To: Design. Subject: stack indexing machine for the eight-cavity medical mould.

Our moulding plant needs a machine that builds eight stacks from the mould's output and moves full ones out to an operator. Our automation team will build two a year, and our own fitters will maintain them.

**Product and handler**
- A moulding measures 48 x 69 mm over its rim and 41 x 61 mm at its foot.
- The cell's handler sets eight down from above every 12 s: two rows 134 mm apart, at 68 and 166 mm each side of the centre line.
- Set-down height: 1,000 to 1,250 mm above the floor.
- Rejects are dropped 700 mm to the right, from 1,600 mm up. They must leave at that side.

**Performance**
- Stacks at least 280 mm high; 5 kg of mouldings in a set of eight stacks, and up to 10 kg on the machine.
- Full stacks give way to empty places within 6 s.
- Filling should go on while the operator unloads.
- Stacks are carried off by hand, at most 5 kg a load.

**Site**
- Space, including the operator's standing place: 2.1 m wide, 1.4 m deep, 2.2 m high. Mass up to 600 kg.
- 230 V single phase, 1,000 W. Stop signals and fieldbus to the cell.
- Dry hall, 15 to 40 °C, wiped down daily.
- The cell's fence closes the rear and the top. We must guard the rest to ISO 13855 and ISO 13857.

**Cost**
Aim for 40,000 euros each, bought parts and our own hours together.

**Workshop and suppliers**
We have lathes, mills, saws, welding, a sheet router and printers. Local firms do casting, laser cutting, bending, moulding, grinding, gear cutting, painting, plating and anodising. Drives, guides and controls come from catalogues.

---

**Where a full set goes in six seconds**

All eight stacks grow by one moulding per shot, so they can share one vertical motion. The hard part is the exchange. I need two sets of places, one under the handler and one with the operator.

A turntable is the obvious candidate. A set of eight stacks with its carriers takes about 420 x 232 mm. Two sets back to back sweep a circle of 626 mm. A straight shuttle, with its bars and cable chain, takes 362 mm of depth. The turntable's extra 264 mm would push the machine from 1.27 to 1.53 m, past the 1.4 m limit. I take the shuttle: two banks, 512 mm between stations.

One carrier per bank would weigh over 14 kg when full. I split each bank into four magazines with two stacks each. A magazine is an aluminium foot with twelve 12 mm rods and two stainless rings. It weighs about 2.4 kg, plus 1.25 kg of mouldings, so 3.7 kg in the hand.

**Rods that come up through the shuttle**

A lift riding on the shuttle would add moving mass and cables, and two banks would need two lifts. Eight separate lifts would multiply the drives for no gain. I put one lift in the frame instead. Its platen carries eight 20 mm rods, which pass through windows in the shuttle and raise loose acetal nests inside the magazines. The price is an interlock: the shuttle may move only with the rods down.

Each 30 mm pad has 2.5 mm of air on each side of its 35 mm window. The pad's underside is a cone that starts inside the rod's diameter, so it cannot hook a window's edge on the way down.

The magazine's mouth lies 1,126 mm above the floor. From pads 12 mm under the shuttle plate, the lift needs 386 mm to bring the nests level with the mouths. A bank counts as full with 30 mm of the nests' 350 mm working stroke left. The stacks are then 320 mm high and sink below the mouths before the shuttle moves.

**Lift drive.** Moving parts, nests and mouldings come to about 12.5 kg, or 123 N. A 400 W servo gives 1.27 N m. Through a 10 mm lead screw and a one-to-one belt that is 2π x 1.27 x 0.9 x 0.96 / 0.010 = 689 N. A motor in line below the screw would need 188 mm with its coupling, and the frame stands only 85 mm off the floor. So the motor stands behind the platen, and an HTD belt joins the two. A ball screw runs back under load, so the motor has a spring brake.

The platen is 160 mm deep. Across it stand the nut and two ball bushes on 20 mm shafts. The bush flanges reach the platen's edges and leave 4 mm to the nut, so a thicker shaft does not fit.

**Shuttle drive.** The shuttle weighs about 17 kg, eight magazines 19 kg and the mouldings 10 kg: 46 kg. An emergency ramp of 2 m/s² asks 92 N, less the seals' friction. The same servo on a 20 mm lead screw gives 359 N. It is more than this axis needs, but one motor and drive size for both axes means one spare on our shelf. With only one bank loaded, each of the nearer size 15 rail blocks carries about 125 N, which is light duty beside a catalogue rating of several kN.

The ramp is limited by the magazines, not by the motor. A full one has its centre of gravity about 165 mm up on a sole 87.5 mm wide, and starts to tip at 9.81 x 44 / 165 = 2.6 m/s². I ramp at 1 m/s² and stop at 2.

**A straight bed on a crooked frame**

The frame is welded from 75 x 75 x 6 tube. Welding distorts it, and milling a 1.7 m frame afterwards is expensive. I let the frame stay crooked and bolt a 10 mm steel bed to it on six shims. The seats for the rail beams and the screw supports are milled in the bed in one set-up. This serves the cost aim directly.

The lift hangs from the same bed. Its 23 kg with load bends the bed by about 0.1 mm over the 515 mm between bolts, even without help from the rail beams. Two brackets steady its foot and are tightened where it hangs. Their slots and oversize holes take up the frame's errors, so these do not bend the shafts.

Two machines a year pay for no tooling. Bearing blocks, platen, shuttle plate and magazine feet are milled from 6061 and anodised. Brackets and covers are laser-cut and bent, in stainless where the operator wipes. Guards are sawn 30 mm slotted aluminium profile with routed polycarbonate. The 5.2 m² of 6 mm panels weigh 37 kg; glass would weigh about twice that. The upright panels stand 6 mm deep in a 9 mm upper slot, which leaves them 3 mm to grow. The tallest, 1,336 mm, grows 2.2 mm over the hall's 25 °C.

**Keeping the operator out of the stroke**

The operator must reach in to change magazines. A door costs a movement each time, so I choose an upright light curtain between two wings, and a level one that sees him while he stays inside. Both axes stand 0.25 s after the curtain breaks. At 14 mm resolution ISO 13855 asks 2,000 x 0.25 = 500 mm. The nearest moving part, the cable chain, is 537 mm behind the field.

The reject chute is 87 mm wide inside; a moulding's diagonal is 84 mm. Outside the wall a tunnel leads the rejects down. An arm would have to go 595 mm up the tunnel and 335 mm along the chute, 930 mm in all, against the 850 mm of ISO 13857.

**Leads and service**

The shuttle has eight sensor leads. The four from its ends run along the front bar, and all eight pass through a bought chain of 47.5 mm radius, about twelve times a lead's diameter. Controls sit in one bought box and drives in another, both opening to the rear.

The base comes first. The lift is built on the bench, bolted to the bed and lowered in with it. Then follow the boxes, rails, decks, shuttle drive, shuttle plate, chain, guard walls, magazines and shelf, and last the wings with the light curtains. The belt is tensioned by slots in the motor plate.

**Check against the brief**

- Pattern: met; eight magazines make two full banks, and lanes and rows match the handler's. Between the rods a moulding has 0.5 mm on each side; that it slides freely is to be tested. The shelf opening is 410 x 335 mm for a load of 380 x 203 mm, but the load does not pass through its middle. Cable clips on the face of the rear edge would leave less than 1 mm behind the mouldings, so the lead there is clipped to the underside. That leaves 7 mm, at the screw of a sensor plate. A sensor stands 23 mm into the opening between the middle stacks; the gripper's passage is to be tested.
- Set-down height: met, 1,126 mm.
- Rejects: to be tested. The chute is wide enough. The tunnel is 90 mm deep, because in 70 mm a moulding turned to its 84 mm diagonal could wedge; ISO 13857 still asks 850 mm for that depth. The fall is to be tested.
- Stack height: met, 320 mm.
- Payload: met by rated drive force, 136 of 689 N with 5 kg on the lift and 92 of 359 N with 10 kg on the shuttle. Whether the lift's 300 N limit, below, leaves enough for friction has yet to be proven.
- Exchange: with ramps of 1 m/s² on both axes, 0.5 s down, 1.7 s across and 1.8 s up make 4.0 s. Met by calculation; controller delays to be tested.
- Filling while unloading: missed. The lift, the mouths and the handler are within the operator's reach, so filling pauses while he is in the bay. To fill on, the filling station would need screens of its own that let the shuttle through, and the handler one above the shelf; their room and price have to be worked out. Or can the cell hold its shots while he changes four magazines?
- Hand load: met, 3.7 kg.
- Space: met, 1.94 m wide from the touch panel to the tunnel, 1.27 m deep to the isolator's knob with the operator's place between the wings, 2.0 m high.
- Mass: estimated at 531 kg with all eight magazines; met, to be weighed.
- Power: met. The axes never run together, so one 400 W motor and a 120 W supply draw about 610 W at 85% efficiency.
- Cell signals: met, through one socket.
- Heat and wiping: met for panel growth; the temperature inside the boxes in a 40 °C hall is to be tested. The bed's milled seats are bare steel and need an oily cloth.
- ISO 13857: met at the outlet and at the floor. The lowest beams of the side walls and the wings alone would leave a gap of up to 70 mm, and the platen moves about 700 mm behind it, where 850 mm are asked. Bent stainless skirts under these beams leave 10 mm, and at most 20 mm once the feet are set, for which 120 mm are enough. ISO 13855: the 37 mm margin depends on the stopping time, to be tested.
- Cost: not costed; bought parts and our hours have to be added up against the 40,000 euros before release. The shimmed bed, the single lift, the shared motor size and the absence of tooling serve it.

Weak spots remain. The lift's brake sits behind the belt, so a broken belt lets the platen drop onto its urethane rings. That could crush a hand in the bay, so a second spring brake must hold the screw itself; its place and price have to be worked out. The lift's peak force is 2,063 N; a jam on an outer rod, 166 mm off centre, would load each bush with two opposed forces of over 2 kN, so the drive's force limit must be set to 300 N. A jam then puts about 310 N on each bush instead. The load's weight and its ramp take 123 + 13 N, which leaves 164 N for friction and the turning parts; that this is enough is to be tested.

The model that follows does not yet have the screw brake, the 300 N limit or the screens for filling on. The brake holds up its release, because someone could be hurt without it.

design.py (build123d, millimetres) builds the pieces and their assembly, and ends with product, the parts list, where each made piece names the folder of its shop programs. Part 1 of 5:

FILE: design.py
"""Stack indexing machine for an eight-cavity medical mould.

A shuttle carries two banks of four magazines across a welded table. Under the bank that stands at the
centre, eight push rods lift the nests, and the stacks on them, to the opening in the shelf.
The operator steps in between the wings to change magazines: an upright light curtain guards that entrance, and a level one sees him as long as he stays.
The rear and the top lie inside the fence of the moulding cell.
x runs to the right, y to the rear, z up; the origin is on the floor, under the middle of the base's front.
"""

import math

from build123d import *


# ---------------------------------------------------------------- base
BASE_W = 1700
BASE_D = 610
TABLE = 640  # top of the frame
CLEAR = 85  # floor to the lower rails
TUBE, TUBE_WALL, TUBE_R = 75, 6, 9
CAP_T = 3
CROSS_X = 257.5  # the cross rails beside the lift
BOX_RAIL_Y = 147.5
MID_TUBE_Y = 462.5  # carries the rear wall
STUB, STUB_WALL, STUB_R, STUB_L, STUB_X = 60, 4, 6, 90, -100
LEDGE_L, LEDGE_W, LEDGE_T, LEDGE_Y, LEDGE_TOP = 150, 50, 12, 330, 106  # on the lower cross rails; they steady the lift's foot
VENT, BOX_RAIL_VENT = 4, -100
FOOT_X, FOOT_D, FOOT_PAD, FOOT_PAD_T = 820, 72, 50, 12
STRAP_W, STRAP_T, STRAP_L, STRAP_Z, STRAP_OFF = 40, 8, 520, 100, 3
LEG_HOLES = 150  # above and below the leg's middle
SIDE_SHEET_W, SIDE_SHEET_H, SIDE_SHEET_T = 570, 535, 2
LONG_L = BASE_W - 2 * CAP_T
SIDE_L = BASE_D - 2 * TUBE
LEG_L = TABLE - CLEAR - 2 * TUBE
LEG_X = BASE_W / 2 - TUBE / 2
LOW_Z, TOP_Z, LEG_Z = CLEAR + TUBE / 2, TABLE - TUBE / 2, (CLEAR + TABLE) / 2
FRONT_Y, REAR_Y = TUBE / 2, BASE_D - TUBE / 2
BOX_RAIL_L = LEG_X - CROSS_X - TUBE
BOX_RAIL_X = (CROSS_X + LEG_X) / 2
TOP_CROSS_L = MID_TUBE_Y - 1.5 * TUBE
TOP_CROSS_Y = TUBE + TOP_CROSS_L / 2

# ---------------------------------------------------------------- bed, rails, decks and covers
BED_L, BED_D, BED_T, BED_X = 1180, 430, 10, 37
BED_SHIM, BED_SHIM_D = 1, 25  # under each bolt; its thickness is chosen at assembly, so that the bed lies flat on the welded frame
BED_BOLT_HOLE, BED_BOLT_PITCH = 8, 270
BED_Z = TABLE + BED_SHIM
BED_TOP = BED_Z + BED_T
BED_SEAT, BED_SEAT_R = 1, 7  # the seats of the rail beams and of the screw's supports, milled in one set-up
BEAM_SEAT_PLAY, EAR_SEAT_PLAY = 1, 0.1  # a beam lies against its seat's inner wall; the supports fit between both walls
SEAT_Z = BED_TOP - BED_SEAT
SPARE_HOLES = [(-545 + 290 * k, 25) for k in range(5)]  # for a front cover
AXIS_Y = 210  # the middle plane of shuttle, magazines and lift
RAIL_Y = 132  # each rail from that plane
BEAM_W, BEAM_H = 32, 30
BEAM_SHOULDER, BEAM_BOLT_PITCH, BEAM_BOLTS = 2.5, 180, 7  # the rail's reference edge, and the screws from below
RAIL_L, RAIL_PITCH, RAIL_HOLES = 1170, 60, 20
RAIL_W, RAIL_H, RAIL_WAIST, RAIL_SINK = 15, 15, 11, 5.3  # profile rail size 15
BLOCK_H, BLOCK_GAP, BLOCK_W, BLOCK_L, BLOCK_STEEL, BLOCK_HOLES = 28, 4.3, 34, 61.4, 39.4, 26
BLOCK_X = 203
RAIL_Z = SEAT_Z + BEAM_H
DECK_T, DECK_Y0, DECK_Y1, DECK_GAP = 2, 8, 438, 1
DECK_SCREWS = {-1: [(-830, FRONT_Y), (-578, FRONT_Y), (-830, 405)], 1: [(830, FRONT_Y), (653, FRONT_Y), (830, 405)]}
DECK_SPARE = (-730, 328)  # a screw closes this hole
COVER_T, COVER_R = 1.5, 1.5
HOOD_X0, HOOD_X1, HOOD_W, HOOD_FLANGE = 445, 715, 200, 26
HOOD_Z = 707  # its underside, over the shuttle's motor
HOOD_SCREWS = [(729, AXIS_Y + s * 88) for s in (-1, 1)]
HOOD_PITCH = 28  # its screws in the bearing block
DUCT_X0, DUCT_X1, DUCT_D, DUCT_H, DUCT_FLANGE, DUCT_PITCH, DUCT_SCREW_Y = 297, 768, 130, 52, 24, 380, 583
DUCT_X = (DUCT_X0 + DUCT_X1) / 2
GROMMET_HOLE, GROMMET_Y = 16, 292
BED_CABLE_HOLE = (-120, 412)

# ---------------------------------------------------------------- shuttle
SHUTTLE_X = -6
BANK = 256  # each bank's centre from the shuttle's
RODS_X = (-166, -68, 68, 166)  # the lanes of a bank
ROW = 67  # each row from the middle plane
LANES = [side * BANK + x for side in (-1, 1) for x in RODS_X]
FITTED = LANES  # the lanes that hold a magazine
OVERRUN = 10  # from a station to its buffer
BAR_L, BAR_W, BAR_H, BAR_Y, BAR_SINK = 944, 50, 22, 129, 10
PLATE_L, PLATE_W, PLATE_T = 990, 240, 12
BAR_Z = RAIL_Z + BLOCK_H
PLATE_Z = BAR_Z + BAR_H
PLATE_TOP = PLATE_Z + PLATE_T
WINDOW_W, WINDOW_L, WINDOW_R = 35, 59, 4
PLATE_SCREW_X, PLATE_SCREW_Y = 20, 113  # the front heads stand proud, and each holds a magazine back; the rear ones are sunk
PLATE_SCREW_SINK = 5.5
GUIDE_L, GUIDE_H, GUIDE_PITCH, GUIDE_DOWEL_PITCH = 228, 18, 140, 80
GUIDE_LEAD, GUIDE_LEAD_L = 3, 8  # the chamfers that lead a magazine into its lane
END_W, NARROW_W = 15, 10
LANE_W = RODS_X[3] - RODS_X[2] - NARROW_W
WIDE_W = 2 * RODS_X[2] - LANE_W
DOWEL, DOWEL_L, DOWEL_SEAT, DOWEL_SLIP = 5, 20, 4.98, 5.02
CATCH_Y, CATCH_Z, CATCH_OUT = 106, 6.4, 5  # dowels across the guides stop a magazine, and hold its toes down
WIDE_X = [-BANK, BANK]
END_X = [side * BANK + s * (RODS_X[3] + (LANE_W + END_W) / 2) for side in (-1, 1) for s in (-1, 1)]
NARROW_X = [(LANES[k] + LANES[k + 1]) / 2 for k in (0, 2, 4, 6)]
POST_T, POST_W, POST_OVER, POST_PITCH = 10, 20, 14, 12
POST_X = RODS_X[3] + 66  # each side of a bank's centre
POST_H = {"Short post": 64, "Tall post": 96}  # plate to beam; the magazines' rods break the beams, so a bank reads clear only when its last full magazine is out
POST_Y, POST_STAGGER = (-108, 26), 18  # the tall posts stand further back, so that the middle plugs pass them
BEAMS = [(-1, POST_Y[0], "Short post"), (1, POST_Y[1], "Short post"), (-1, POST_Y[1] + POST_STAGGER, "Tall post"), (1, POST_Y[0] + POST_STAGGER, "Tall post")]  # bank, y, post

# ---------------------------------------------------------------- magazine
SOLE_L, SOLE_T, SOLE_R, SOLE_NOTCH = 232, 12, 3.5, 14
SOLE_PLAY = 0.25  # each way in its lane
SOLE_W = LANE_W - 2 * SOLE_PLAY
TOE_W, TOE_T, TOE_R = 10, 3.5, 3
TOE_Y = CATCH_Y - DOWEL / 2 - SOLE_PLAY
ROD_D, ROD_L, ROD_FLAT, ROD_TIP, ROD_LEAD = 12, 372, 1, 5, 18
ROD_THREAD = (5, 15)  # size and depth, in its faced foot
ROD_X, ROD_Y, ROD_END_Y = 30.5, 25, 41
CAGE = [((s * ROD_X, t * ROD_Y), (s, 0, 0)) for s in (-1, 1) for t in (-1, 1)] + [((0, t * ROD_END_Y), (0, t, 0)) for t in (-1, 1)]
RING_T, RING_H, RING_R, RING_SEAM = 1.5, 16, 12, 0.2
RING_W, RING_L = 2 * (ROD_X + ROD_D / 2 - ROD_FLAT), 2 * (ROD_END_Y + ROD_D / 2 - ROD_FLAT)  # inside
NEST_W, NEST_L, NEST_H, NEST_R, NEST_NOTCH = 68, 89, 22, 11.5, 13
NEST_LEAD = 1.5  # leads it into the ring, which it clears by 1 when it lies against its rods
DISH_W, DISH_L, DISH_DEEP, DISH_R = 42, 62, 1.5, 10
NEST_Z = PLATE_TOP + SOLE_T

# ---------------------------------------------------------------- ball screws, bearings and motors
SCREW_D, JOURNAL, JOURNAL_L, JOURNAL_THREAD, DRIVE_END, DRIVE_END_L, TAIL_L = 20, 15, 40, 12, 12, 25, 13
NUT_D, NUT_L, NUT_FLANGE, NUT_FLANGE_T, NUT_FLATS, NUT_PCD = 36, 51, 58, 10, 44, 47  # DIN 69051
NUT_HOLES = [(NUT_PCD / 2 * math.cos(math.radians(a)), NUT_PCD / 2 * math.sin(math.radians(a))) for a in (0, 45, 135, 180, 225, 315)]
BEARING_D, BEARING_W, SHOULDER_D, SHOULDER_T = 32, 9, 27, 5  # 7002 and 6002
SEAT_L = 22
LID_D, LID_T, LID_BORE, LID_HOLES = 47, 6, 21, 14
LID_GAP = 0.2  # the cover stands off its housing, so that its spigot always clamps the rings
LID_SPIGOT = SEAT_L - 2 * BEARING_W + LID_GAP
LID_FIT = BEARING_D - 0.1
SPACER_D, SPACER_BORE, SPACER_L, SPACER_EDGE = 20, JOURNAL + 0.1, 11, 0.3
LOCK_D, LOCK_H, LOCK_KEY = 25, 9, 2.5  # KMK 2, and the hexagon in its set screw
LEAD_IN = 0.5
MOTOR, MOTOR_FLANGE_T, MOTOR_SPIGOT, MOTOR_PCD, MOTOR_SHAFT, MOTOR_SHAFT_L = 60, 7.5, 50, 70, 14, 30  # servo flange 60
MOTOR_HOLES = [(MOTOR_PCD / 2 * math.cos(math.radians(a)), MOTOR_PCD / 2 * math.sin(math.radians(a))) for a in (45, 135, 225, 315)]
MOTOR_L, MOTOR_PLUGS, MOTOR_COLLAR, MOTOR_COLLAR_L = 136, (88, 122), 17, 6  # with its brake
MOTOR_PLUG = 48  # the plugs' ends from the axis
KEYS = {DRIVE_END: (4, 2.5, 1.8), MOTOR_SHAFT: (5, 3, 2.3)}  # DIN 6885: width, and depth in the shaft and in the hub
KEY_L, KEY_AT, END_THREAD = 16, 11, 12  # KEY_AT: its middle from the shaft's end, which is tapped M4
SERVO_NM, SERVO_PEAK_NM, SCREW_EFFICIENCY, BELT_EFFICIENCY = 1.27, 3.8, 0.9, 0.96
SHUTTLE_SPEED, LIFT_SPEED = 400, 250  # the shuttle ramps at 1 m/s2, and at 2 m/s2 in a safety stop; a full magazine stays flat to 2.6

# ---------------------------------------------------------------- shuttle drive
SHUTTLE_LEAD, SHUTTLE_THREAD = 20, 640
DRIVE_H = 25  # the screw's axis above the seats
DRIVE_Z = SEAT_Z + DRIVE_H
SHOULDER_X = 456
EAR_W, EAR_H, EAR_PITCH, TOWER_W, TOWER_R = 106, 17, 90, 64, 6.5
FIXED_T, SUPPORT_T, MOUNT_T = SEAT_L + SHOULDER_T, 22, 16
SUPPORT_H, MOUNT_DIP = 70, 6
FIXED_X = SHOULDER_X - SHOULDER_T  # left faces
SUPPORT_X = SHOULDER_X - SHUTTLE_THREAD - SUPPORT_T / 2
COUPLING_D, COUPLING_L, COUPLING_HUB = 30, 35, 13
COUPLING_X = SHOULDER_X + JOURNAL_L + DRIVE_END_L - COUPLING_HUB
MOTOR_X = COUPLING_X + COUPLING_L - COUPLING_HUB + MOTOR_SHAFT_L
MOUNT_X = MOTOR_X - MOUNT_T
NOTCH_W = 66  # in the bed, under the motor
BUFFER_D, BUFFER_L, BUFFER_STUD = 20, 25, 8
BUFFER_RIGHT, BUFFER_LEFT = (24, 19), (0, 34)  # y and z from the screw's axis
HOUSING_X0 = SUPPORT_X + SUPPORT_T + BUFFER_L + BANK + OVERRUN  # with the shuttle at mid travel
HOUSING_L = FIXED_X - BUFFER_L - BANK - OVERRUN - HOUSING_X0
HOUSING_W, HOUSING_HOLES = 64, (12, 22)
SHIM_T = 2  # on the nut housing; its thickness is chosen at assembly, to bring the nut to the screw's height

# ---------------------------------------------------------------- lift
PLATEN_L, PLATEN_W, PLATEN_T, PLATEN_TOP = 366, 160, 12, 204
PUSH_D, PUSH_L = 20, 500
PILOT_D, PILOT_L = 14, 2.5  # centres the pad
PUSH_THREADS = [(8, 16), (6, 14)]  # size and depth, at the foot and at the top
TOMMY_D, TOMMY_DOWN = 5, 28  # the cross hole by which a rod is tightened
PAD_D, PAD_H, PAD_EDGE, PAD_SINK, PAD_SEAT, PAD_RECESS, PAD_HOLE = 30, 16, 1.5, 4, PILOT_D + 0.2, 2, 36
PAD_FOOT, PAD_CONE = PUSH_D - 1, 11  # its underside is a cone that starts inside the rod, so that no window's edge can hook it
PAD_TOP = PLATEN_TOP + PUSH_L + PAD_H - PAD_RECESS
LIFT_LEAD, LIFT_SHOULDER_Z, LIFT_THREAD = 10, 124, 503
GUIDE_D, GUIDE_Y, GUIDE_SEAT = 20, 53, 3
BUSH_D, BUSH_L, BUSH_FLANGE, BUSH_FLANGE_T, BUSH_HOLES, BUSH_SINK = 32, 80, 54, 8, 15.2, 5
BUMPER_D, BUMPER_BORE, BUMPER_H = 32, 19.4, 17
LIFT_BAR_W = 80
HEAD_L, HEAD_T, HEAD_HOLES = 180, 16, (28, 75)
SILL_Y0, SILL_L, SILL_T, SILL_HOLE = 130, 280, 10, 46  # the foot bar
STEADY_T, STEADY_L, STEADY_DOWN, STEADY_SLOT = 4, 75, 37, 6  # the two brackets that steady it; their slots take up what the welded frame is off in height
STEADY_X, STEADY_PITCH, STEADY_HOLE = 98, 28, 9  # their screws in the ledges
CASE_W, CASE_D, CASE_RECESS, CASE_HOLES = 72, 64, 48, (29, 25)
CASE_KEY_HOLE = 5  # lets a hex key reach the lock nut's set screw
CASE_H = LIFT_SHOULDER_Z + SHOULDER_T - CLEAR
BELT_PITCH, BELT_W, BELT_TEETH, PULLEY_TEETH = 5, 15, 80, 24  # HTD 5M
BELT_C = (BELT_TEETH - PULLEY_TEETH) * BELT_PITCH / 2
PULLEY_L, PULLEY_HUB, PULLEY_HUB_L, PULLEY_FLANGE, PULLEY_FACE = 28, 27, 8, 42, 17
PULLEY_Z = LIFT_SHOULDER_Z - JOURNAL_L
END_WASHER_D, END_WASHER_T = 20, 3  # clamps a pulley against its shaft's shoulder
SLIDE_W, SLIDE_L, SLIDE_T, SLIDE_HOLES = 76, 114, 5, (28, 44)  # the motor's plate
SLIDE_SLACK, SLIDE_TIGHT = 8, 3  # its travel, to pass the belt over the flanges and to tension it
WASHER_T = {5: 1, 6: 1.6}
TRAY_L, TRAY_H, TRAY_Y, TRAY_PITCH, TRAY_NOTCH = 216, 39, 287, 180, 20  # belt guard
FLAG_X, FLAG_FOOT, FLAG_BLADE, FLAG_H, FLAG_T, FLAG_SCREWS = -59, 40, 46, 75, 3, (-42, -27)
LUG_X, LUG_W, LUG_H, LUG_T, LUG_PITCH, LUG_EYE, LUG_EYE_Z = -101, 28, 44, 4, 14, 10, 20  # for a sling, at the platen's rear edge
MAST_X, MAST_T, MAST_FOOT, MAST_LEG, MAST_Z0, MAST_Z1, MAST_Y = -34, 3, 50, 42, 86, 612, 98
LIFT_SENSORS_Z = (107, 131, 592)  # bottom, rods clear, top
GUIDE_Z = CLEAR - GUIDE_SEAT
SHAFT_L = BED_Z - HEAD_T + GUIDE_SEAT - GUIDE_Z
LIFT_RANGE = (CLEAR + BUMPER_H + BUSH_L - BUSH_FLANGE_T - PLATEN_TOP, BED_Z - HEAD_T - BUMPER_H - BUSH_FLANGE_T - PLATEN_TOP)  # from bumper to bumper

# ---------------------------------------------------------------- sensors and cable chain
SENSOR_D, SENSOR_TIP, SENSOR_TAIL, SENSOR_HOLE, SENSOR_NUT, SENSOR_NUT_T = 12, 20, 16, 12.5, 17, 4  # M12 x 1
PLUG_START, PLUG_END, PLUG_D, PLUG_ELBOW = 10, 43, 13, 22
STOP_X, STOP_Y, STOP_W, STOP_OVER, STOP_FOOT, STOP_T, STOP_SLOT = -497, 48, 46, 15, 28, 4, 14
STOP_SENSOR_H, STOP_SENSOR_Y, STOP_SCREWS = 47, 36, (13, 21)
LANE_EYE_X, LANE_EYE_Y = RODS_X[3], 370  # each magazine's foot passes one of two sensors on its way in, and they count four
LANE_EYE_H = PLATE_TOP + SOLE_T / 2 - BED_TOP
DOG_L, DOG_T, DOG_H, DOG_X, DOG_PITCH, DOG_GAP = 20, 10, 18, -246, 10, 2  # what the station sensor sees, under the carriage bar
DOG_Y = STOP_SENSOR_Y + SENSOR_TIP + DOG_GAP + DOG_T / 2 - AXIS_Y
LINK_PITCH, LINK_W, LINK_H, LINK_WALL, LINK_PIN, LINK_SWING = 36, 50, 25, 2.4, 6, 46
CHAIN_LINKS, CHAIN_X, CHAIN_Y, CHAIN_R = 27, 58, 27, 47.5  # CHAIN_X: the first pin
CHAIN_Z = BED_TOP + LINK_H / 2
ANCHOR_L, ANCHOR_HOLE_X, ANCHOR_HOLE_Y, ANCHOR_FLOOR = 54, 43, 9, 3
CARRIER_W, CARRIER_L, CARRIER_X, CARRIER_PITCH, CARRIER_SCREW_Y = 40, 74, 28, 22, 66
CARRIER_T = CHAIN_Z + 2 * CHAIN_R - LINK_H / 2 - PLATE_Z
LEAD_D = 4
CLIP, CLIP_L, CLIP_EYE, CLIP_SCREW, CLIP_FOOT_T = 13, 10, 10.4, 11, 2
CLIPS_X, CLIPS_Y = (-434, -259, -74, 261, 436), -127  # on the shuttle's front bar
OFF_SLOT = 6  # a clip on a profile stands beside its slot
TABLE_RUN_X, TABLE_RUN_Y, TABLE_RUN_PITCH = -236, 50, 14  # the bundles under the left cross rail and the front rail
FRONT_CLIPS_X, STOP_CLIP_X, CROSS_CLIPS_Y, BED_CLIPS_Y = (-200, -100), -380, (100, 220), (280, 340)  # keep them from the platen
MOTOR_CLIPS, GREY_CLIPS, CLIP_SLANT = ((238, 295), (250, 315)), ((240, 380), (252, 395)), 30  # hold the lift motor's and the grey cables on the lower cross rails
CASE_CLIP_PITCH, LEDGE_CLIP = 40, (-160, 315)  # hold the lift sensors' leads, on the bearing housing and the left ledge
RIB_CLIPS_Y, TIE_CLIPS_X, FIN_CLIP_PITCH, FIN_CLIP_Y = (20, 165, 310), (-163, -115, -45, 80), 44, 45  # keep the shelf's leads above the magazines
BAY_CLIPS_X, CORNER_CLIP_X = range(-800, 801, 320), -780  # carry the safety devices' leads over the operator's bay
TAG_W, TAG_H, TAG_T = 20, 36, 0.8

# ---------------------------------------------------------------- guard
PROFILE, PROFILE_R, SLOT, LIP, SLOT_W, SLOT_DEEP, SLOT_FLOOR, CORE = 30, 2, 8.2, 2.1, 16.5, 9, 8.5, 6.8  # 30 x 30, slot 8
PROFILE_SINK, PROFILE_THREAD, KEY_HOLE = 14.5, 24, 7.5
GUARD_X, GUARD_FRONT, GUARD_REAR = 870, -25, 455  # the corner posts' centres
GUARD_H = 1970  # under the top beams
POST_FOOT = 24  # the corner posts stand on screwed feet, which follow the levelled table from 5 down to 10 up
ANGLE_H, ANGLE_L, ANGLE_SCREW, ANGLE_SLOT = 75, 50, 52, 20  # the floor brackets
SPAN = GUARD_REAR - GUARD_FRONT - PROFILE
FRONT_L = 2 * GUARD_X - PROFILE
SIDE_LEVELS = (85, 625, GUARD_H - 1.5 * PROFILE)
SKIRT_T, SKIRT_H, SKIRT_L, SKIRT_ARM, SKIRT_PITCH = 2, 60, SPAN - 4, 8, 300  # under the lowest beams: 10 above the floor, and at most 20 once the feet are set, ISO 13857
SKIRT_CABLE = (GUARD_REAR - OFF_SLOT - 34, CLEAR - 30)  # y and z where the outside cables pass a wall's skirt
WING_Y = GUARD_FRONT - 2 * PROFILE - SPAN  # the wings' front posts
TIE_TOP = 70  # of the tie inside the left wing
SILL_Z, SHELF_Z = 593, 1201  # the two front beams
OUTER_X, INNER_X = 789, 250  # the rear wall's doubled posts; each has a twin toward the wide panel
HUNG_Z, WIDE_PANEL_Z = TABLE + DUCT_H + 2, 742
BAY_L = 2 * INNER_X - PROFILE
BAY_LEVELS = (770, 845, SHELF_Z + PROFILE)
GREY_TOP = 1160
SHELF_RIB_X, SHELF_TIE_Y = 220, 340
SHELF_RAIL_L = GUARD_X - INNER_X - PROFILE
SHELF_W, SHELF_D, SHELF_X, SHELF_Y = 616, 472, 545, 198
SHELF_SCREWS = [(370, GUARD_FRONT), (665, GUARD_FRONT), (INNER_X, 205), (520, GUARD_REAR - PROFILE)]
PANEL_T, BOARD_T, PANEL_IN = 6, 8, 8.5  # PANEL_IN: how far it stands in a slot
PANEL_HEAD = 6  # how far polycarbonate stands in its upper slot, which leaves it room to grow when warm
GASKET_BEAD, GASKET_IN, GASKET_SQUEEZE = 4, 5, 0.6
GUSSET, GUSSET_W, GUSSET_T, GUSSET_HOLE = 32, 28, 4, 16
JOIN_T, JOIN_W, JOIN_L, WING_PLATE_H, WING_PLATE_PITCH = 4, 26, 56, 100, 70
HANGER_W, HANGER_L, HANGER_T, HANGER_X, HANGER_Y, HANGER_PITCH = 96, 330, 10, 286, 165, 260
FIN_T, FIN_H, FIN_X, FIN_PITCH = 8, 40, 281, 290
TAB_W, TAB_H, TAB_T, TAB_PITCH = 30, 78, 6, 16
GATE_X, GATE_W, GATE_H, GATE_T, GATE_PITCH = 182, 30, 52, 3, 20  # the plates of the light beam beside the opening
EYE_W, EYE_H, EYE_D, EYE_Z, EYE_SCREW, EYE_LENS, EYE_THREAD = 30, 30, 16, 1156, 9, 7, 9  # its two block sensors
TOP_BEAM_Z = 1152  # the light beams under the opening; they see the gripper
FIN_EYE_Z = TOP_BEAM_Z + EYE_LENS  # block sensors on the fins leave room to lift a magazine out
MOUTH_BEAM_Z = NEST_Z + ROD_L + 5  # two laser beams along the shuttle's whole way, between the magazines' mouths and the fins: it starts only when both are clear
MOUTH_EYE_Z = MOUTH_BEAM_Z + EYE_LENS
EYE_BAR_H, EYE_BAR_T = 30, 4  # carries their sensors
CHUTE_ANGLE, CHUTE_L, CHUTE_W, CHUTE_H, CHUTE_Y, CHUTE_Z = 37, 335, 90, 40, 205, 1285
CHUTE_TAB, CHUTE_TAB_W, CHUTE_PITCH, CHUTE_SCREW = 30, 76, 50, 19
STAY_L, STAY_W, STAY_T, STAY_FOOT, STAY_SCREW = 210, 25, 2, 28, 16  # two stays hold the chute's upper end
SLOPE = math.radians(CHUTE_ANGLE)
STAY_ALONG = (STAY_L - COVER_T / 2 + CHUTE_H / 2 * math.sin(SLOPE)) / math.cos(SLOPE)
STAY_Z = CHUTE_Z + STAY_ALONG * math.sin(SLOPE) + CHUTE_H / 2 * math.cos(SLOPE)
TUNNEL_W, TUNNEL_D, TUNNEL_L, TUNNEL_TOP, TUNNEL_FLANGE = 110, 90, 670, 1360, 22  # outside the outlet: an arm's way to the chute's upper end is over 850, ISO 13857
TUNNEL_SCREWS = [(s * (TUNNEL_W / 2 + 13), -down) for s in (-1, 1) for down in (30, 195)]
# Both axes stand 0.25 s after a curtain breaks; at 14 mm resolution ISO 13855 then asks for 500, and the nearest moving part is 537 behind the upright one.
CURTAIN_L, CURTAIN_Z = 1800, 1030
FLOOR_CURTAIN_L, FLOOR_CURTAIN_Y = 360, -305  # on the wings' lowest beams; its field ends 90 before the sill, too little to stand in
ESTOP_Z, INNER_ESTOP_Z, RESET_Z, TOUCH_Z, STATION, STATION_D = 1250, 1350, 1130, 1480, 68, 53
ISOLATOR_W, ISOLATOR_H, ISOLATOR_D, ISOLATOR_Z, ISOLATOR_ENTRY = 100, 130, 80, 1350, 25

# ---------------------------------------------------------------- electrical boxes
BOX_W, BOX_H, BOX_D, BOX_WALL, BOX_X, BOX_Z = 455, 400, 200, 1.5, 532.5, 325
BOX_Y = BOX_RAIL_Y + TUBE / 2 + STRAP_T
BOX_HOLES, BOX_BOSSES, BOX_BOSS_H, BOX_LUGS = (214.5, 180), (180, 160), 8, (217.5, 150)
BACKPLATE_W, BACKPLATE_H, BACKPLATE_T = 390, 350, 5
BACKPLATE_Y = BOX_Y + BOX_WALL + BOX_BOSS_H + BACKPLATE_T  # its face
GLAND_D, GLAND_H, GLAND_THREAD, GLAND_AF, GLAND_BORE, GLAND_HOLE = 20, 24, 7, 24, 11, 20.3  # M20 x 1.5
GLAND_Y, GLAND_Z = (250, 300), [180 + 34 * k for k in range(6)]
GLANDS = {-1: [(GLAND_Y[0], z) for z in GLAND_Z] + [(GLAND_Y[1], z) for z in GLAND_Z[3:]] + [(345, 367)], 1: [(GLAND_Y[0], z) for z in GLAND_Z[:3]] + [(GLAND_Y[1], GLAND_Z[2])]}
FLOOR_GLANDS = {-1: (-445, 245), 1: (365, 225)}  # for the operator's devices, and for the mains
CELL_SOCKET = (350, 460)  # in the control box's inner wall
SHUTTLE_PLUGS_X = [MOTOR_X + z for z in MOTOR_PLUGS]
DIN_L, DIN_PITCH, DIN_H = 220, 200, 7.5  # mounting rail 35 x 7.5
CONTROL_RAILS = [((-385, 275), (0, 0, 1)), ((-590, 425), (1, 0, 0)), ((-590, 255), (1, 0, 0)), ((-455, 380), (0, 0, 1))]
POWER_RAILS = [((455, 410), (1, 0, 0)), ((455, 310), (1, 0, 0))]
AMP_W, AMP_H, AMP_D, AMP_PITCH, AMP_Z, AMP_X = 50, 150, 140, 162, 408, (600, 666)
EARTH_SCREWS = {side: [(side * (430 + 30 * k), 200) for k in range(count)] for side, count in ((-1, 4), (1, 6))}  # a screw for each earth wire
LID_EARTH, LID_EARTH_H, BOND_Z = (520, 240), 8, 455  # BOND_Z: the screw that earths the box and the base
EARTH_LUG_T, EARTH_LUG_L, EARTH_WASHER_T = 0.8, 20, 0.8

UP, DOWN, RIGHT, LEFT, BACK, FRONT = (0, 0, 1), (0, 0, -1), (1, 0, 0), (-1, 0, 0), (0, 1, 0), (0, -1, 0)
LOW, HIGH = (Align.CENTER, Align.CENTER, Align.MIN), (Align.CENTER, Align.CENTER, Align.MAX)
PITCH = {3: 0.5, 4: 0.7, 5: 0.8, 6: 1, 8: 1.25, 16: 2}  # ISO coarse threads
TAP_DRILL = {3: 2.5, 4: 3.3, 5: 4.2, 6: 5, 8: 6.8, 16: 14}
CLEARANCE = {3: 3.4, 4: 4.5, 5: 5.5, 6: 6.6, 8: 9}
COUNTERBORE = {4: 8, 5: 10, 6: 11}
BOTH = (-1, 1)


# ================================================================ features
def at(point, z=UP, x=None):
    """The place at point whose z axis (and x axis, if given) point that way."""
    return Location(Plane(point, x or (BACK if abs(tuple(z)[0]) > 0.99 else RIGHT), z))


def go(point, way, distance):
    return tuple(p + w * distance for p, w in zip(point, way))


def back(way):
    return tuple(-w for w in way)


def four(a, b):
    return [(s * a, t * b) for s in BOTH for t in BOTH]


def on(z, points):
    return [(x, y, z) for x, y in points]


def holes(points, way, d, depth):
    """Holes that enter at points, on a face that looks along way."""
    with Locations(*[at(p, way) for p in points]):
        Cylinder(d / 2, depth, align=HIGH, mode=Mode.SUBTRACT)


def lead_in(points, way, d, size=LEAD_IN):
    with Locations(*[at(p, way) for p in points]):
        Cone(d / 2, d / 2 + size, size, align=HIGH, mode=Mode.SUBTRACT)


def seats(points, way, d, depth):
    holes(points, way, d, depth)
    lead_in(points, way, d)


def blind_threads(points, way, m, depth):
    holes(points, way, m, depth)
    holes(points, way, TAP_DRILL[m], depth + 3 * PITCH[m])


def counterbores(points, way, m, depth, sink):
    holes(points, way, CLEARANCE[m], depth)
    holes(points, way, COUNTERBORE[m], sink)


def countersinks(points, way, m, depth):
    holes(points, way, CLEARANCE[m], depth)
    lead_in(points, way, CLEARANCE[m], (2.24 * m - CLEARANCE[m]) / 2)


def folded(points, t, r):
    """The section of a sheet t thick whose middle runs through points, bent with the inside radius r."""
    runs = [(Vector(*b) - Vector(*a)).normalized() for a, b in zip(points, points[1:])]
    normals = [Vector(-u.Y, u.X) for u in runs]
    mitres = [normals[0], *[(a + b) / (1 + a.dot(b)) for a, b in zip(normals, normals[1:])], normals[-1]]
    sides = {s: [Vector(*p) + m * (s * t / 2) for p, m in zip(points, mitres)] for s in BOTH}
    with BuildSketch() as section:
        with BuildLine():
            Polyline(*sides[-1], *sides[1][::-1], close=True)
        make_face()
        for k in range(1, len(points) - 1):
            inside = 1 if runs[k - 1].cross(runs[k]).Z > 0 else -1
            for s in BOTH:
                fillet(section.vertices().sort_by_distance(sides[s][k])[0], r if s == inside else r + t)
    return section.sketch


# ================================================================ base: tubes along x, about their middle
def tube(length, top=(), under=(), size=TUBE, wall=TUBE_WALL, r=TUBE_R):
    """top, under: (x, y, diameter) of the holes in that wall."""
    with BuildPart() as part:
        with BuildSketch(Plane.YZ):
            RectangleRounded(size, size, r)
            RectangleRounded(size - 2 * wall, size - 2 * wall, r - wall, mode=Mode.SUBTRACT)
        extrude(amount=length / 2, both=True)
        for x, y, d in top:
            holes([(x, y, size / 2)], UP, d, wall + 1)
        for x, y, d in under:
            holes([(x, y, -size / 2)], DOWN, d, wall + 1)
    return part.part


def make_lower_long_rail():
    return tube(LONG_L, under=[(s * FOOT_X, 0, 18) for s in BOTH])


def make_front_top_rail():
    return tube(LONG_L, top=[(x, 0, 6) for s in BOTH for x, y in DECK_SCREWS[s] if y == FRONT_Y], under=[(CROSS_X, 0, VENT)])


def make_rear_top_rail():
    return tube(LONG_L, top=[(s * DUCT_X + t * DUCT_PITCH / 2, DUCT_SCREW_Y - REAR_Y, 5) for s in BOTH for t in BOTH], under=[(CROSS_X, 0, VENT)])


def make_middle_top_rail():
    return tube(BASE_W - 2 * TUBE, top=[(s * INNER_X, GUARD_REAR + PROFILE / 2 + GUSSET_HOLE - MID_TUBE_Y, 6) for s in BOTH], under=[(0, 0, VENT)])


def top_side_rail(side):
    points = [DECK_SCREWS[side][2], (side * OUTER_X, GUARD_REAR + PROFILE / 2 + GUSSET_HOLE)]
    return tube(SIDE_L, top=[(y - BASE_D / 2, side * LEG_X - x, 6) for x, y in points], under=[(0, 0, VENT)])


def make_left_top_rail():
    return top_side_rail(-1)


def make_right_top_rail():
    return top_side_rail(1)


def make_lower_cross_rail():
    return tube(SIDE_L, under=[(0, 0, VENT)])


def make_top_cross_rail():
    return tube(TOP_CROSS_L, top=[(s * BED_BOLT_PITCH / 2, 0, 6) for s in BOTH], under=[(0, 0, VENT)])


def make_box_rail():
    """Its holes take a bolt of the bed and a screw of the motor cover; the lower two lie upside down."""
    x, y = HOOD_SCREWS[0]
    return tube(BOX_RAIL_L, top=[(0, 0, 6), (x - BOX_RAIL_X, y - BOX_RAIL_Y, 6), (BOX_RAIL_VENT, 0, VENT)])


def make_leg():
    return tube(LEG_L, top=[(s * LEG_HOLES, 0, 5) for s in BOTH] + [(0, 0, VENT)])


def make_stub():
    return tube(STUB_L, size=STUB, wall=STUB_WALL, r=STUB_R)


def make_end_cap():
    with BuildPart() as part:
        with BuildSketch():
            RectangleRounded(TUBE, TUBE, TUBE_R)
        extrude(amount=CAP_T)
    return part.part


def make_foot_pad():
    with BuildPart() as part:
        Box(FOOT_PAD, FOOT_PAD, FOOT_PAD_T, align=HIGH)
        holes([(0, 0, 0)], UP, 16, FOOT_PAD_T)
    return part.part


def make_ledge():
    """Its welded end lies on x = 0, and its top on z = 0."""
    with BuildPart() as part:
        Box(LEDGE_L, LEDGE_W, LEDGE_T, align=(Align.MAX, Align.CENTER, Align.MAX))
        holes([(STEADY_X - CROSS_X + TUBE / 2, s * STEADY_PITCH / 2, 0) for s in BOTH], UP, 6, LEDGE_T)
    return part.part


def make_box_strap():
    with BuildPart() as part:
        Box(STRAP_W, STRAP_T, STRAP_L, align=LOW)
        holes([(STRAP_OFF, STRAP_T / 2, BOX_Z + s * BOX_HOLES[1] - STRAP_Z) for s in BOTH], BACK, 6, STRAP_T)
        holes([(STRAP_OFF, STRAP_T / 2, BOND_Z - STRAP_Z)], BACK, 5, STRAP_T)
    return part.part


def stop_screws(side):
    """The screws of a stop sensor's bracket: side 1 at the front left, -1 at the rear right."""
    return [(side * (STOP_X + s * STOP_SCREWS[0]), AXIS_Y + side * (STOP_Y - STOP_SCREWS[1] - AXIS_Y)) for s in BOTH]


LANE_EYE_SCREWS = [(x + s * STOP_SCREWS[0], LANE_EYE_Y + STOP_SCREWS[1]) for x in (-LANE_EYE_X, LANE_EYE_X) for s in BOTH]


def ear_bolts(x, t):
    return [(x + t / 2, AXIS_Y + s * EAR_PITCH / 2) for s in BOTH]


PUSH_RODS = [(x, AXIS_Y + s * ROW) for x in RODS_X for s in BOTH]
GUIDE_SHAFTS = [(0, AXIS_Y + s * GUIDE_Y) for s in BOTH]
HEAD_BOLTS = [(x, AXIS_Y + y) for x, y in four(*HEAD_HOLES)]
DRIVE_BOLTS = ear_bolts(FIXED_X, FIXED_T) + ear_bolts(SUPPORT_X, SUPPORT_T) + ear_bolts(MOUNT_X, MOUNT_T)
ANCHOR_SCREWS = [(CHAIN_X - ANCHOR_HOLE_X, CHAIN_Y + s * ANCHOR_HOLE_Y) for s in BOTH]
BED_BOLTS = [(x, TOP_CROSS_Y + y) for x, y in four(CROSS_X, BED_BOLT_PITCH / 2)] + [(s * BOX_RAIL_X, BOX_RAIL_Y) for s in BOTH]
BEAM_SCREWS = [(k - (BEAM_BOLTS - 1) / 2) * BEAM_BOLT_PITCH for k in range(BEAM_BOLTS)]
BEAM_BOLT_HOLES = [(BED_X + x, AXIS_Y + s * RAIL_Y) for s in BOTH for x in BEAM_SCREWS]
EAR_SEATS = [(SUPPORT_X - BED_SEAT_R, SUPPORT_X + SUPPORT_T + BED_SEAT_R), (FIXED_X - BED_SEAT_R, MOTOR_X + BED_SEAT_R)]  # from and to, along x


def make_bed():
    with BuildPart() as part:
        with BuildSketch():
            with Locations((BED_X, BED_D / 2)):
                RectangleRounded(BED_L, BED_D, 3)
            with Locations((MOUNT_X - 6, AXIS_Y)):  # room for the motor and its mount
                RectangleRounded(100, NOTCH_W, 5, align=(Align.MIN, Align.CENTER), mode=Mode.SUBTRACT)
        extrude(amount=BED_T)
        with BuildSketch(Plane.XY.offset(BED_T)):
            with Locations(*[(BED_X, AXIS_Y + s * (RAIL_Y + BEAM_SEAT_PLAY / 2)) for s in BOTH]):
                Rectangle(BED_L, BEAM_W + BEAM_SEAT_PLAY)
            for x0, x1 in EAR_SEATS:
                with Locations(((x0 + x1) / 2, AXIS_Y)):
                    RectangleRounded(x1 - x0, EAR_W + EAR_SEAT_PLAY, BED_SEAT_R)
        extrude(amount=-BED_SEAT, mode=Mode.SUBTRACT)
        holes(on(BED_T, PUSH_RODS), UP, PAD_HOLE, BED_T)
        holes(on(BED_T, GUIDE_SHAFTS), UP, 18, BED_T)
        holes(on(BED_T, [BED_CABLE_HOLE]), UP, GROMMET_HOLE, BED_T)
        holes(on(BED_T, HEAD_BOLTS), UP, CLEARANCE[8], BED_T)
        holes(on(BED_T, BED_BOLTS), UP, BED_BOLT_HOLE, BED_T)
        countersinks(on(0, BEAM_BOLT_HOLES), DOWN, 6, BED_T)
        holes(on(BED_T, DRIVE_BOLTS + SPARE_HOLES), UP, 6, BED_T)
        holes(on(BED_T, stop_screws(1) + stop_screws(-1) + LANE_EYE_SCREWS), UP, 5, BED_T)
        holes(on(BED_T, ANCHOR_SCREWS), UP, 4, BED_T)
    return part.part


RAIL_SCREWS = [(k - (RAIL_HOLES - 1) / 2) * RAIL_PITCH for k in range(RAIL_HOLES)]


def make_rail_beam():
    """As it lies in front, with the rail's shoulder toward the middle; the rear one is turned end for end."""
    with BuildPart() as part:
        Box(RAIL_L, BEAM_W, BEAM_H, align=LOW)
        with Locations((0, RAIL_W / 2, BEAM_H)):
            Box(RAIL_L, (BEAM_W - RAIL_W) / 2, BEAM_SHOULDER, align=(Align.CENTER, Align.MIN, Align.MIN))
        blind_threads([(x, 0, BEAM_H) for x in RAIL_SCREWS], UP, 4, 9)
        blind_threads([(x, 0, 0) for x in BEAM_SCREWS], DOWN, 6, 13)
    return part.part


# ================================================================ decks and covers
def deck(side, more):
    inner = BED_X + side * (BED_L / 2 + DECK_GAP)
    with BuildPart() as part:
        with BuildSketch():
            with Locations(((inner + side * BASE_W / 2) / 2, (DECK_Y0 + DECK_Y1) / 2)):
                RectangleRounded(BASE_W / 2 - abs(inner), DECK_Y1 - DECK_Y0, 2)
        extrude(amount=DECK_T)
        holes(on(DECK_T, DECK_SCREWS[side] + more), UP, CLEARANCE[6], DECK_T)
        if side > 0:
            holes([(x, GROMMET_Y, DECK_T) for x in SHUTTLE_PLUGS_X], UP, GROMMET_HOLE, DECK_T)
    return part.part


def make_left_deck():
    return deck(-1, [DECK_SPARE])


def make_right_deck():
    return deck(1, HOOD_SCREWS)


def make_side_sheet():
    with BuildPart() as part:
        with BuildSketch():
            RectangleRounded(SIDE_SHEET_W, SIDE_SHEET_H, 3)
        extrude(amount=SIDE_SHEET_T)
        holes(on(SIDE_SHEET_T, four((REAR_Y - FRONT_Y) / 2, LEG_HOLES)), UP, CLEARANCE[5], SIDE_SHEET_T)
    return part.part


HOOD_TOP_SCREWS = [(FIXED_X + FIXED_T / 2, AXIS_Y + s * HOOD_PITCH / 2) for s in BOTH]


def make_motor_cover():
    """Its origin lies on the deck, at the foot of its wall."""
    h, t = HOOD_Z - TABLE - DECK_T, COVER_T
    with BuildPart() as part:
        with BuildSketch(Plane.XZ):
            add(folded([(HOOD_X0 - HOOD_X1, h + t / 2), (-t / 2, h + t / 2), (-t / 2, t / 2), (HOOD_FLANGE, t / 2)], t, COVER_R))
        extrude(amount=HOOD_W / 2, both=True)
        holes([(x - HOOD_X1, y - AXIS_Y, t) for x, y in HOOD_SCREWS], UP, CLEARANCE[6], t)
        holes([(x - HOOD_X1, y - AXIS_Y, h + t) for x, y in HOOD_TOP_SCREWS], UP, CLEARANCE[4], t)
    return part.part


DUCT_Y = GUARD_REAR - PROFILE / 2


def make_duct_cover():
    t = COVER_T
    with BuildPart() as part:
        with BuildSketch(Plane.YZ):
            add(folded([(t / 2, 0), (t / 2, DUCT_H - t / 2), (DUCT_D - t / 2, DUCT_H - t / 2), (DUCT_D - t / 2, t / 2), (DUCT_D + DUCT_FLANGE, t / 2)], t, COVER_R))
        extrude(amount=(DUCT_X1 - DUCT_X0) / 2, both=True)
        holes([(s * DUCT_PITCH / 2, DUCT_SCREW_Y - DUCT_Y, t) for s in BOTH], UP, CLEARANCE[5], t)
    return part.part


def sensor_bracket(height):
    """The upright's rear face lies on y = 0, with the sensor at that height; a slot sets the switching point."""
    t = STOP_T
    with BuildPart() as part:
        with BuildSketch(Plane.YZ):
            add(folded([(-STOP_FOOT, t / 2), (-t / 2, t / 2), (-t / 2, height + STOP_OVER)], t, t))
        extrude(amount=STOP_W / 2, both=True)
        fillet(part.edges().filter_by(Axis.Y).group_by(Axis.Z)[-1] + part.edges().filter_by(Axis.Z).group_by(Axis.Y)[0], 5)
        with BuildSketch(Plane.XZ):
            with Locations((0, height)):
                SlotCenterToCenter(STOP_SLOT, SENSOR_HOLE)
        extrude(amount=t, mode=Mode.SUBTRACT)
        holes([(s * STOP_SCREWS[0], -STOP_SCREWS[1], t) for s in BOTH], UP, CLEARANCE[5], t)
    return part.part


def make_stop_bracket():
    return sensor_bracket(STOP_SENSOR_H)


def make_lane_bracket():
    return sensor_bracket(LANE_EYE_H)


# ================================================================ shuttle
BLOCK_SCREWS = [(s * BLOCK_X + x, y) for s in BOTH for x, y in four(BLOCK_HOLES / 2, BLOCK_HOLES / 2)]
PLATE_SCREWS = [(s * (PLATE_SCREW_X - x), s * PLATE_SCREW_Y) for s in BOTH for x in LANES]
DOG_SCREWS = [(DOG_X + s * DOG_PITCH / 2, DOG_Y) for s in BOTH]
HOUSING_SCREWS = [(HOUSING_X0 + HOUSING_L / 2 + x, y) for x, y in four(*HOUSING_HOLES)]
POSTS = [(bank * BANK + end * POST_X, y, post, end, bank) for bank, y, post in BEAMS for end in BOTH]


def guide_screws(places):
    return [(x, s * GUIDE_PITCH / 2) for x in places for s in BOTH]


def guide_dowels(places):
    return [(x, s * GUIDE_DOWEL_PITCH / 2) for x in places for s in BOTH]


FRONT_PLATE_SCREWS, REAR_PLATE_SCREWS = PLATE_SCREWS[:len(LANES)], PLATE_SCREWS[len(LANES):]
GUIDE_DOWELS = guide_dowels(NARROW_X + WIDE_X + END_X)
CLIP_SCREWS = [(x, CLIPS_Y - CLIP_SCREW) for x in CLIPS_X]


def make_carriage_bar():
    """As it lies on the front rail; the rear one is turned end for end."""
    with BuildPart() as part:
        Box(BAR_L, BAR_W, BAR_H, align=LOW)
        counterbores([(x, y + BAR_Y - RAIL_Y, BAR_H) for x, y in BLOCK_SCREWS], UP, 4, BAR_H, BAR_SINK)
        counterbores([(x, y + BAR_Y, BAR_H) for x, y in DOG_SCREWS], UP, 4, BAR_H, BAR_SINK)
        blind_threads([(x, y + BAR_Y, BAR_H) for x, y in FRONT_PLATE_SCREWS], UP, 5, 12)
        blind_threads([(x, y + BAR_Y, BAR_H) for x, y in CLIP_SCREWS], UP, 3, 8)
        blind_threads([(CARRIER_X + s * CARRIER_PITCH / 2, CARRIER_SCREW_Y - AXIS_Y + BAR_Y, BAR_H) for s in BOTH], UP, 5, 12)
    return part.part


def make_station_dog():
    with BuildPart() as part:
        Box(DOG_L, DOG_T, DOG_H, align=HIGH)
        blind_threads([(s * DOG_PITCH / 2, 0, 0) for s in BOTH], UP, 4, 10)
    return part.part


def make_shuttle_plate():
    with BuildPart() as part:
        with BuildSketch():
            RectangleRounded(PLATE_L, PLATE_W, 2)
            with Locations(*[(x, s * ROW) for x in LANES for s in BOTH]):
                RectangleRounded(WINDOW_W, WINDOW_L, WINDOW_R, mode=Mode.SUBTRACT)
        extrude(amount=PLATE_T)
        holes(on(PLATE_T, FRONT_PLATE_SCREWS), UP, CLEARANCE[5], PLATE_T)
        counterbores(on(PLATE_T, REAR_PLATE_SCREWS), UP, 5, PLATE_T, PLATE_SCREW_SINK)
        holes(on(PLATE_T, guide_screws(WIDE_X + END_X)), UP, 6, PLATE_T)
        seats(on(PLATE_T, GUIDE_DOWELS), UP, DOWEL_SEAT, PLATE_T)
        counterbores(on(PLATE_T, HOUSING_SCREWS), UP, 6, PLATE_T, 6.5)
        countersinks(on(0, guide_screws(NARROW_X)), DOWN, 5, PLATE_T)
        countersinks([(x, y + s * POST_PITCH / 2, 0) for x, y, *_ in POSTS for s in BOTH], DOWN, 4, PLATE_T)
    return part.part


def guide(width):
    with BuildPart() as part:
        with BuildSketch():
            side = [(width / 2 - GUIDE_LEAD, -GUIDE_L / 2), (width / 2, GUIDE_LEAD_L - GUIDE_L / 2), (width / 2, GUIDE_L / 2)]
            Polygon(*side, *[(-x, y) for x, y in side[::-1]], align=None)
        extrude(amount=GUIDE_H)
        seats(on(0, guide_dowels([0])), DOWN, DOWEL_SLIP, GUIDE_H)
        holes([(width / 2, CATCH_Y, CATCH_Z)], RIGHT, DOWEL_SEAT, width)
    return part.part


def screwed_guide(width):
    with BuildPart() as part:
        add(guide(width))
        holes(on(GUIDE_H, guide_screws([0])), UP, CLEARANCE[6], GUIDE_H)
    return part.part


def make_wide_guide():
    return screwed_guide(WIDE_W)

def make_end_guide():
    return screwed_guide(END_W)


def make_narrow_guide():
    with BuildPart() as part:
        add(guide(NARROW_W))
        blind_threads(on(0, guide_screws([0])), DOWN, 5, 10)
    return part.part


def sensor_post(height):
    with BuildPart() as part:
        Box(POST_T, POST_W, height + POST_OVER, align=LOW)
        holes([(POST_T / 2, 0, height)], RIGHT, SENSOR_HOLE, POST_T)
        blind_threads([(0, s * POST_PITCH / 2, 0) for s in BOTH], DOWN, 4, 10)
    return part.part


def make_short_post():
    return sensor_post(POST_H["Short post"])


def make_tall_post():
    return sensor_post(POST_H["Tall post"])


def chain_pins(bend):
    """The chain's pins (x, z), from the fixed end, with the bend's centre at that x."""
    def path(s):
        turn = (s - bend) / CHAIN_R
        if turn < 0:
            return s, CHAIN_Z
        if turn < math.pi:
            return bend + CHAIN_R * math.sin(turn), CHAIN_Z + CHAIN_R * (1 - math.cos(turn))
        return bend - (turn - math.pi) * CHAIN_R, CHAIN_Z + 2 * CHAIN_R

    pins, s = [path(CHAIN_X)], CHAIN_X
    for _ in range(CHAIN_LINKS):
        step = LINK_PITCH
        for _ in range(8):
            step += LINK_PITCH - math.dist(path(s + step), pins[-1])
        s += step
        pins.append(path(s))
    return pins


def chain(travel):
    bend = CHAIN_X + (CHAIN_LINKS * LINK_PITCH - math.pi * CHAIN_R + travel) / 2
    for _ in range(6):
        bend += (CHAIN_X + travel - chain_pins(bend)[-1][0]) / 2
    pins = chain_pins(bend)
    return pins, [abs(math.degrees(math.atan2(b[1] - a[1], b[0] - a[0]))) for a, b in zip(pins, pins[1:])]


CARRIER_Y = CHAIN_Y - LINK_W / 2


def make_chain_carrier():
    with BuildPart() as part:
        Box(CARRIER_W, CARRIER_L, CARRIER_T, align=(Align.CENTER, Align.MIN, Align.MIN))
        counterbores([(s * CARRIER_PITCH / 2, CARRIER_SCREW_Y - CARRIER_Y, CARRIER_T) for s in BOTH], UP, 5, CARRIER_T, 5.5)
        blind_threads([(x - SHUTTLE_X - CARRIER_X, y - CARRIER_Y, CARRIER_T) for x, y in ANCHOR_SCREWS], UP, 4, 11)
    return part.part


# ================================================================ magazine
CAGE_RODS = [(x, s * ROW + y) for s in BOTH for (x, y), _ in CAGE]


def make_magazine_foot():
    """Its sole is flat, and both ends are alike. It slides in over its lane's screw head until its toes meet the guides' dowels,
    and then drops with a notch behind that head."""
    behind = PLATE_SCREW_Y - SCREW_HEADS["Cap"][5] / 2 - SOLE_PLAY
    with BuildPart() as part:
        with BuildSketch() as plan:
            Rectangle(SOLE_W, SOLE_L)
            with Locations(*[(s * PLATE_SCREW_X, s * SOLE_L / 2) for s in BOTH]):
                Rectangle(SOLE_NOTCH, SOLE_L - 2 * behind, mode=Mode.SUBTRACT)
            fillet(plan.vertices(), SOLE_R)
            with Locations((0, ROW), (0, -ROW)):
                RectangleRounded(WINDOW_W, WINDOW_L, WINDOW_R, mode=Mode.SUBTRACT)
        extrude(amount=SOLE_T)
        with BuildSketch(Plane.XY.offset(TOE_T)):
            with Locations(*four(SOLE_W / 2, SOLE_L / 2)):
                RectangleRounded(2 * TOE_W, SOLE_L - 2 * TOE_Y, TOE_R)
        extrude(amount=SOLE_T, mode=Mode.SUBTRACT)
        countersinks(on(0, CAGE_RODS), DOWN, 5, SOLE_T)
    return part.part


def make_magazine_rod():
    """The ring's flat looks along +x; the slope opposite leads the mouldings in."""
    r, flat = ROD_D / 2, ROD_D / 2 - ROD_FLAT
    with BuildPart() as part:
        Cylinder(r, ROD_L, align=LOW)
        with BuildSketch(Plane.XZ):
            with Locations((flat, ROD_L - RING_H)):
                Rectangle(ROD_D, RING_H, align=(Align.MIN, Align.MIN))
            Polygon((-r, ROD_L - ROD_LEAD), (flat - ROD_TIP, ROD_L), (-r, ROD_L), align=None)
        extrude(amount=r, both=True, mode=Mode.SUBTRACT)
        holes([(flat, 0, ROD_L - RING_H / 2)], RIGHT, 3, ROD_D)
        blind_threads([(0, 0, 0)], DOWN, *ROD_THREAD)
    return part.part


def make_top_ring():
    with BuildPart() as part:
        with BuildSketch():
            RectangleRounded(RING_W + 2 * RING_T, RING_L + 2 * RING_T, RING_R + RING_T)
            RectangleRounded(RING_W, RING_L, RING_R, mode=Mode.SUBTRACT)
            with Locations((RING_W / 2, 0)):  # the welded seam, ground flush inside
                Rectangle(4 * RING_T, RING_SEAM, mode=Mode.SUBTRACT)
        extrude(amount=RING_H)
        for (x, y), way in CAGE:
            holes([go((x, y, RING_H / 2), way, ROD_D / 2 - ROD_FLAT + RING_T)], way, CLEARANCE[3], RING_T)
    return part.part


def make_nest():
    with BuildPart() as part:
        with BuildSketch():
            RectangleRounded(NEST_W, NEST_L, NEST_R)
        extrude(amount=NEST_H)
        chamfer(part.edges().group_by(Axis.Z)[-1], NEST_LEAD)
        with BuildSketch():
            for (x, y), way in CAGE:
                with Locations((x, y)):
                    SlotCenterPoint((ROD_D * way[0], ROD_D * way[1]), (0, 0), NEST_NOTCH)
        extrude(amount=NEST_H, mode=Mode.SUBTRACT)
        with BuildSketch(Plane.XY.offset(NEST_H)):  # centres the lowest moulding
            RectangleRounded(DISH_W, DISH_L, DISH_R)
        extrude(amount=-DISH_DEEP, mode=Mode.SUBTRACT)
    return part.part


# ================================================================ screw supports: the screw runs along z, the bed lies toward -y
LID_SCREWS = four(LID_HOLES, LID_HOLES)


def pedestal(t, height, dip=0):
    with BuildPart() as part:
        with BuildSketch() as outline:
            with Locations((0, -DRIVE_H)):
                Rectangle(EAR_W, EAR_H, align=(Align.CENTER, Align.MIN))
            with Locations((0, -DRIVE_H - dip)):
                Rectangle(TOWER_W, height + dip, align=(Align.CENTER, Align.MIN))
            fillet([v for v in outline.vertices() if abs(v.X) < EAR_W / 2 - 1 and v.Y > 1 - DRIVE_H], TOWER_R)
            if dip:  # reliefs, so that the ears lie flat beside the tongue
                with Locations(*[(s * (TOWER_W / 2 + 3.5), -DRIVE_H) for s in BOTH]):
                    Circle(3.5, mode=Mode.SUBTRACT)
        extrude(amount=t)
        holes([(s * EAR_PITCH / 2, EAR_H - DRIVE_H, t / 2) for s in BOTH], BACK, CLEARANCE[6], EAR_H)
    return part.part


def make_bearing_block():
    with BuildPart() as part:
        add(pedestal(FIXED_T, HOOD_Z - SEAT_Z))
        holes([(0, 0, FIXED_T)], UP, SHOULDER_D, FIXED_T)
        seats([(0, 0, FIXED_T)], UP, BEARING_D, SEAT_L)
        blind_threads(on(FIXED_T, LID_SCREWS), UP, 3, 8)
        blind_threads([(*BUFFER_RIGHT, 0)], DOWN, 6, BUFFER_STUD + 2)
        blind_threads([(s * HOOD_PITCH / 2, HOOD_Z - DRIVE_Z, FIXED_T / 2) for s in BOTH], BACK, 4, 8)
    return part.part


def make_support_block():
    with BuildPart() as part:
        add(pedestal(SUPPORT_T, SUPPORT_H))
        seats([(0, 0, SUPPORT_T)], UP, BEARING_D, SUPPORT_T)
        holes([(*BUFFER_LEFT, SUPPORT_T)], UP, 6, SUPPORT_T)
    return part.part


def make_motor_mount():
    with BuildPart() as part:
        add(pedestal(MOUNT_T, HOOD_Z - SEAT_Z - 1, MOUNT_DIP))
        seats([(0, 0, MOUNT_T)], UP, MOTOR_SPIGOT, MOUNT_T)
        holes(on(MOUNT_T, MOTOR_HOLES), UP, 5, MOUNT_T)
    return part.part


def make_nut_housing():
    top = PLATE_Z - SHIM_T - DRIVE_Z
    with BuildPart() as part:
        with Locations((0, -NUT_FLATS / 2, 0)):
            Box(HOUSING_W, top + NUT_FLATS / 2, HOUSING_L, align=(Align.CENTER, Align.MIN, Align.MIN))
        seats([(0, 0, 0)], DOWN, NUT_D, HOUSING_L)
        blind_threads(on(0, NUT_HOLES), DOWN, 6, 13)
        blind_threads([(y, top, HOUSING_L / 2 + x) for x, y in four(*HOUSING_HOLES)], BACK, 6, 13)
    return part.part


def make_nut_shim():
    return flat_plate(HOUSING_L, HOUSING_W, SHIM_T, four(*HOUSING_HOLES), CLEARANCE[6])


def make_bearing_cover():
    """Its flange starts at z = 0; its spigot clamps the outer rings."""
    with BuildPart() as part:
        with BuildSketch(Plane.XZ):
            r = LID_FIT / 2
            Polygon((LID_BORE / 2, LID_T), (LID_BORE / 2, 0), (SHOULDER_D / 2, 0), (SHOULDER_D / 2, -LID_SPIGOT), (r - LEAD_IN, -LID_SPIGOT), (r, LEAD_IN - LID_SPIGOT), (r, 0),
                    (LID_D / 2, 0), (LID_D / 2, LID_T - LEAD_IN), (LID_D / 2 - LEAD_IN, LID_T), align=None)
        revolve(axis=Axis.Z)
        holes(on(LID_T, LID_SCREWS), UP, CLEARANCE[3], LID_T)
    return part.part


def make_spacer():
    with BuildPart() as part:
        Cylinder(SPACER_D / 2, SPACER_L, align=LOW)
        chamfer(part.edges().filter_by(GeomType.CIRCLE).sort_by(Axis.Z)[-1], SPACER_EDGE)
        seats([(0, 0, SPACER_L)], UP, SPACER_BORE, SPACER_L)
    return part.part


# ================================================================ lift
BUSH_SCREWS = [(x, s * GUIDE_Y + y) for s in BOTH for x, y in four(BUSH_HOLES, BUSH_HOLES)]
SLIDE_Y = AXIS_Y + BELT_C - (SLIDE_SLACK - SLIDE_TIGHT) / 2  # the middle of the motor's travel
SLIDE_BOLTS = [(x, SLIDE_Y + y) for x, y in four(*SLIDE_HOLES)]
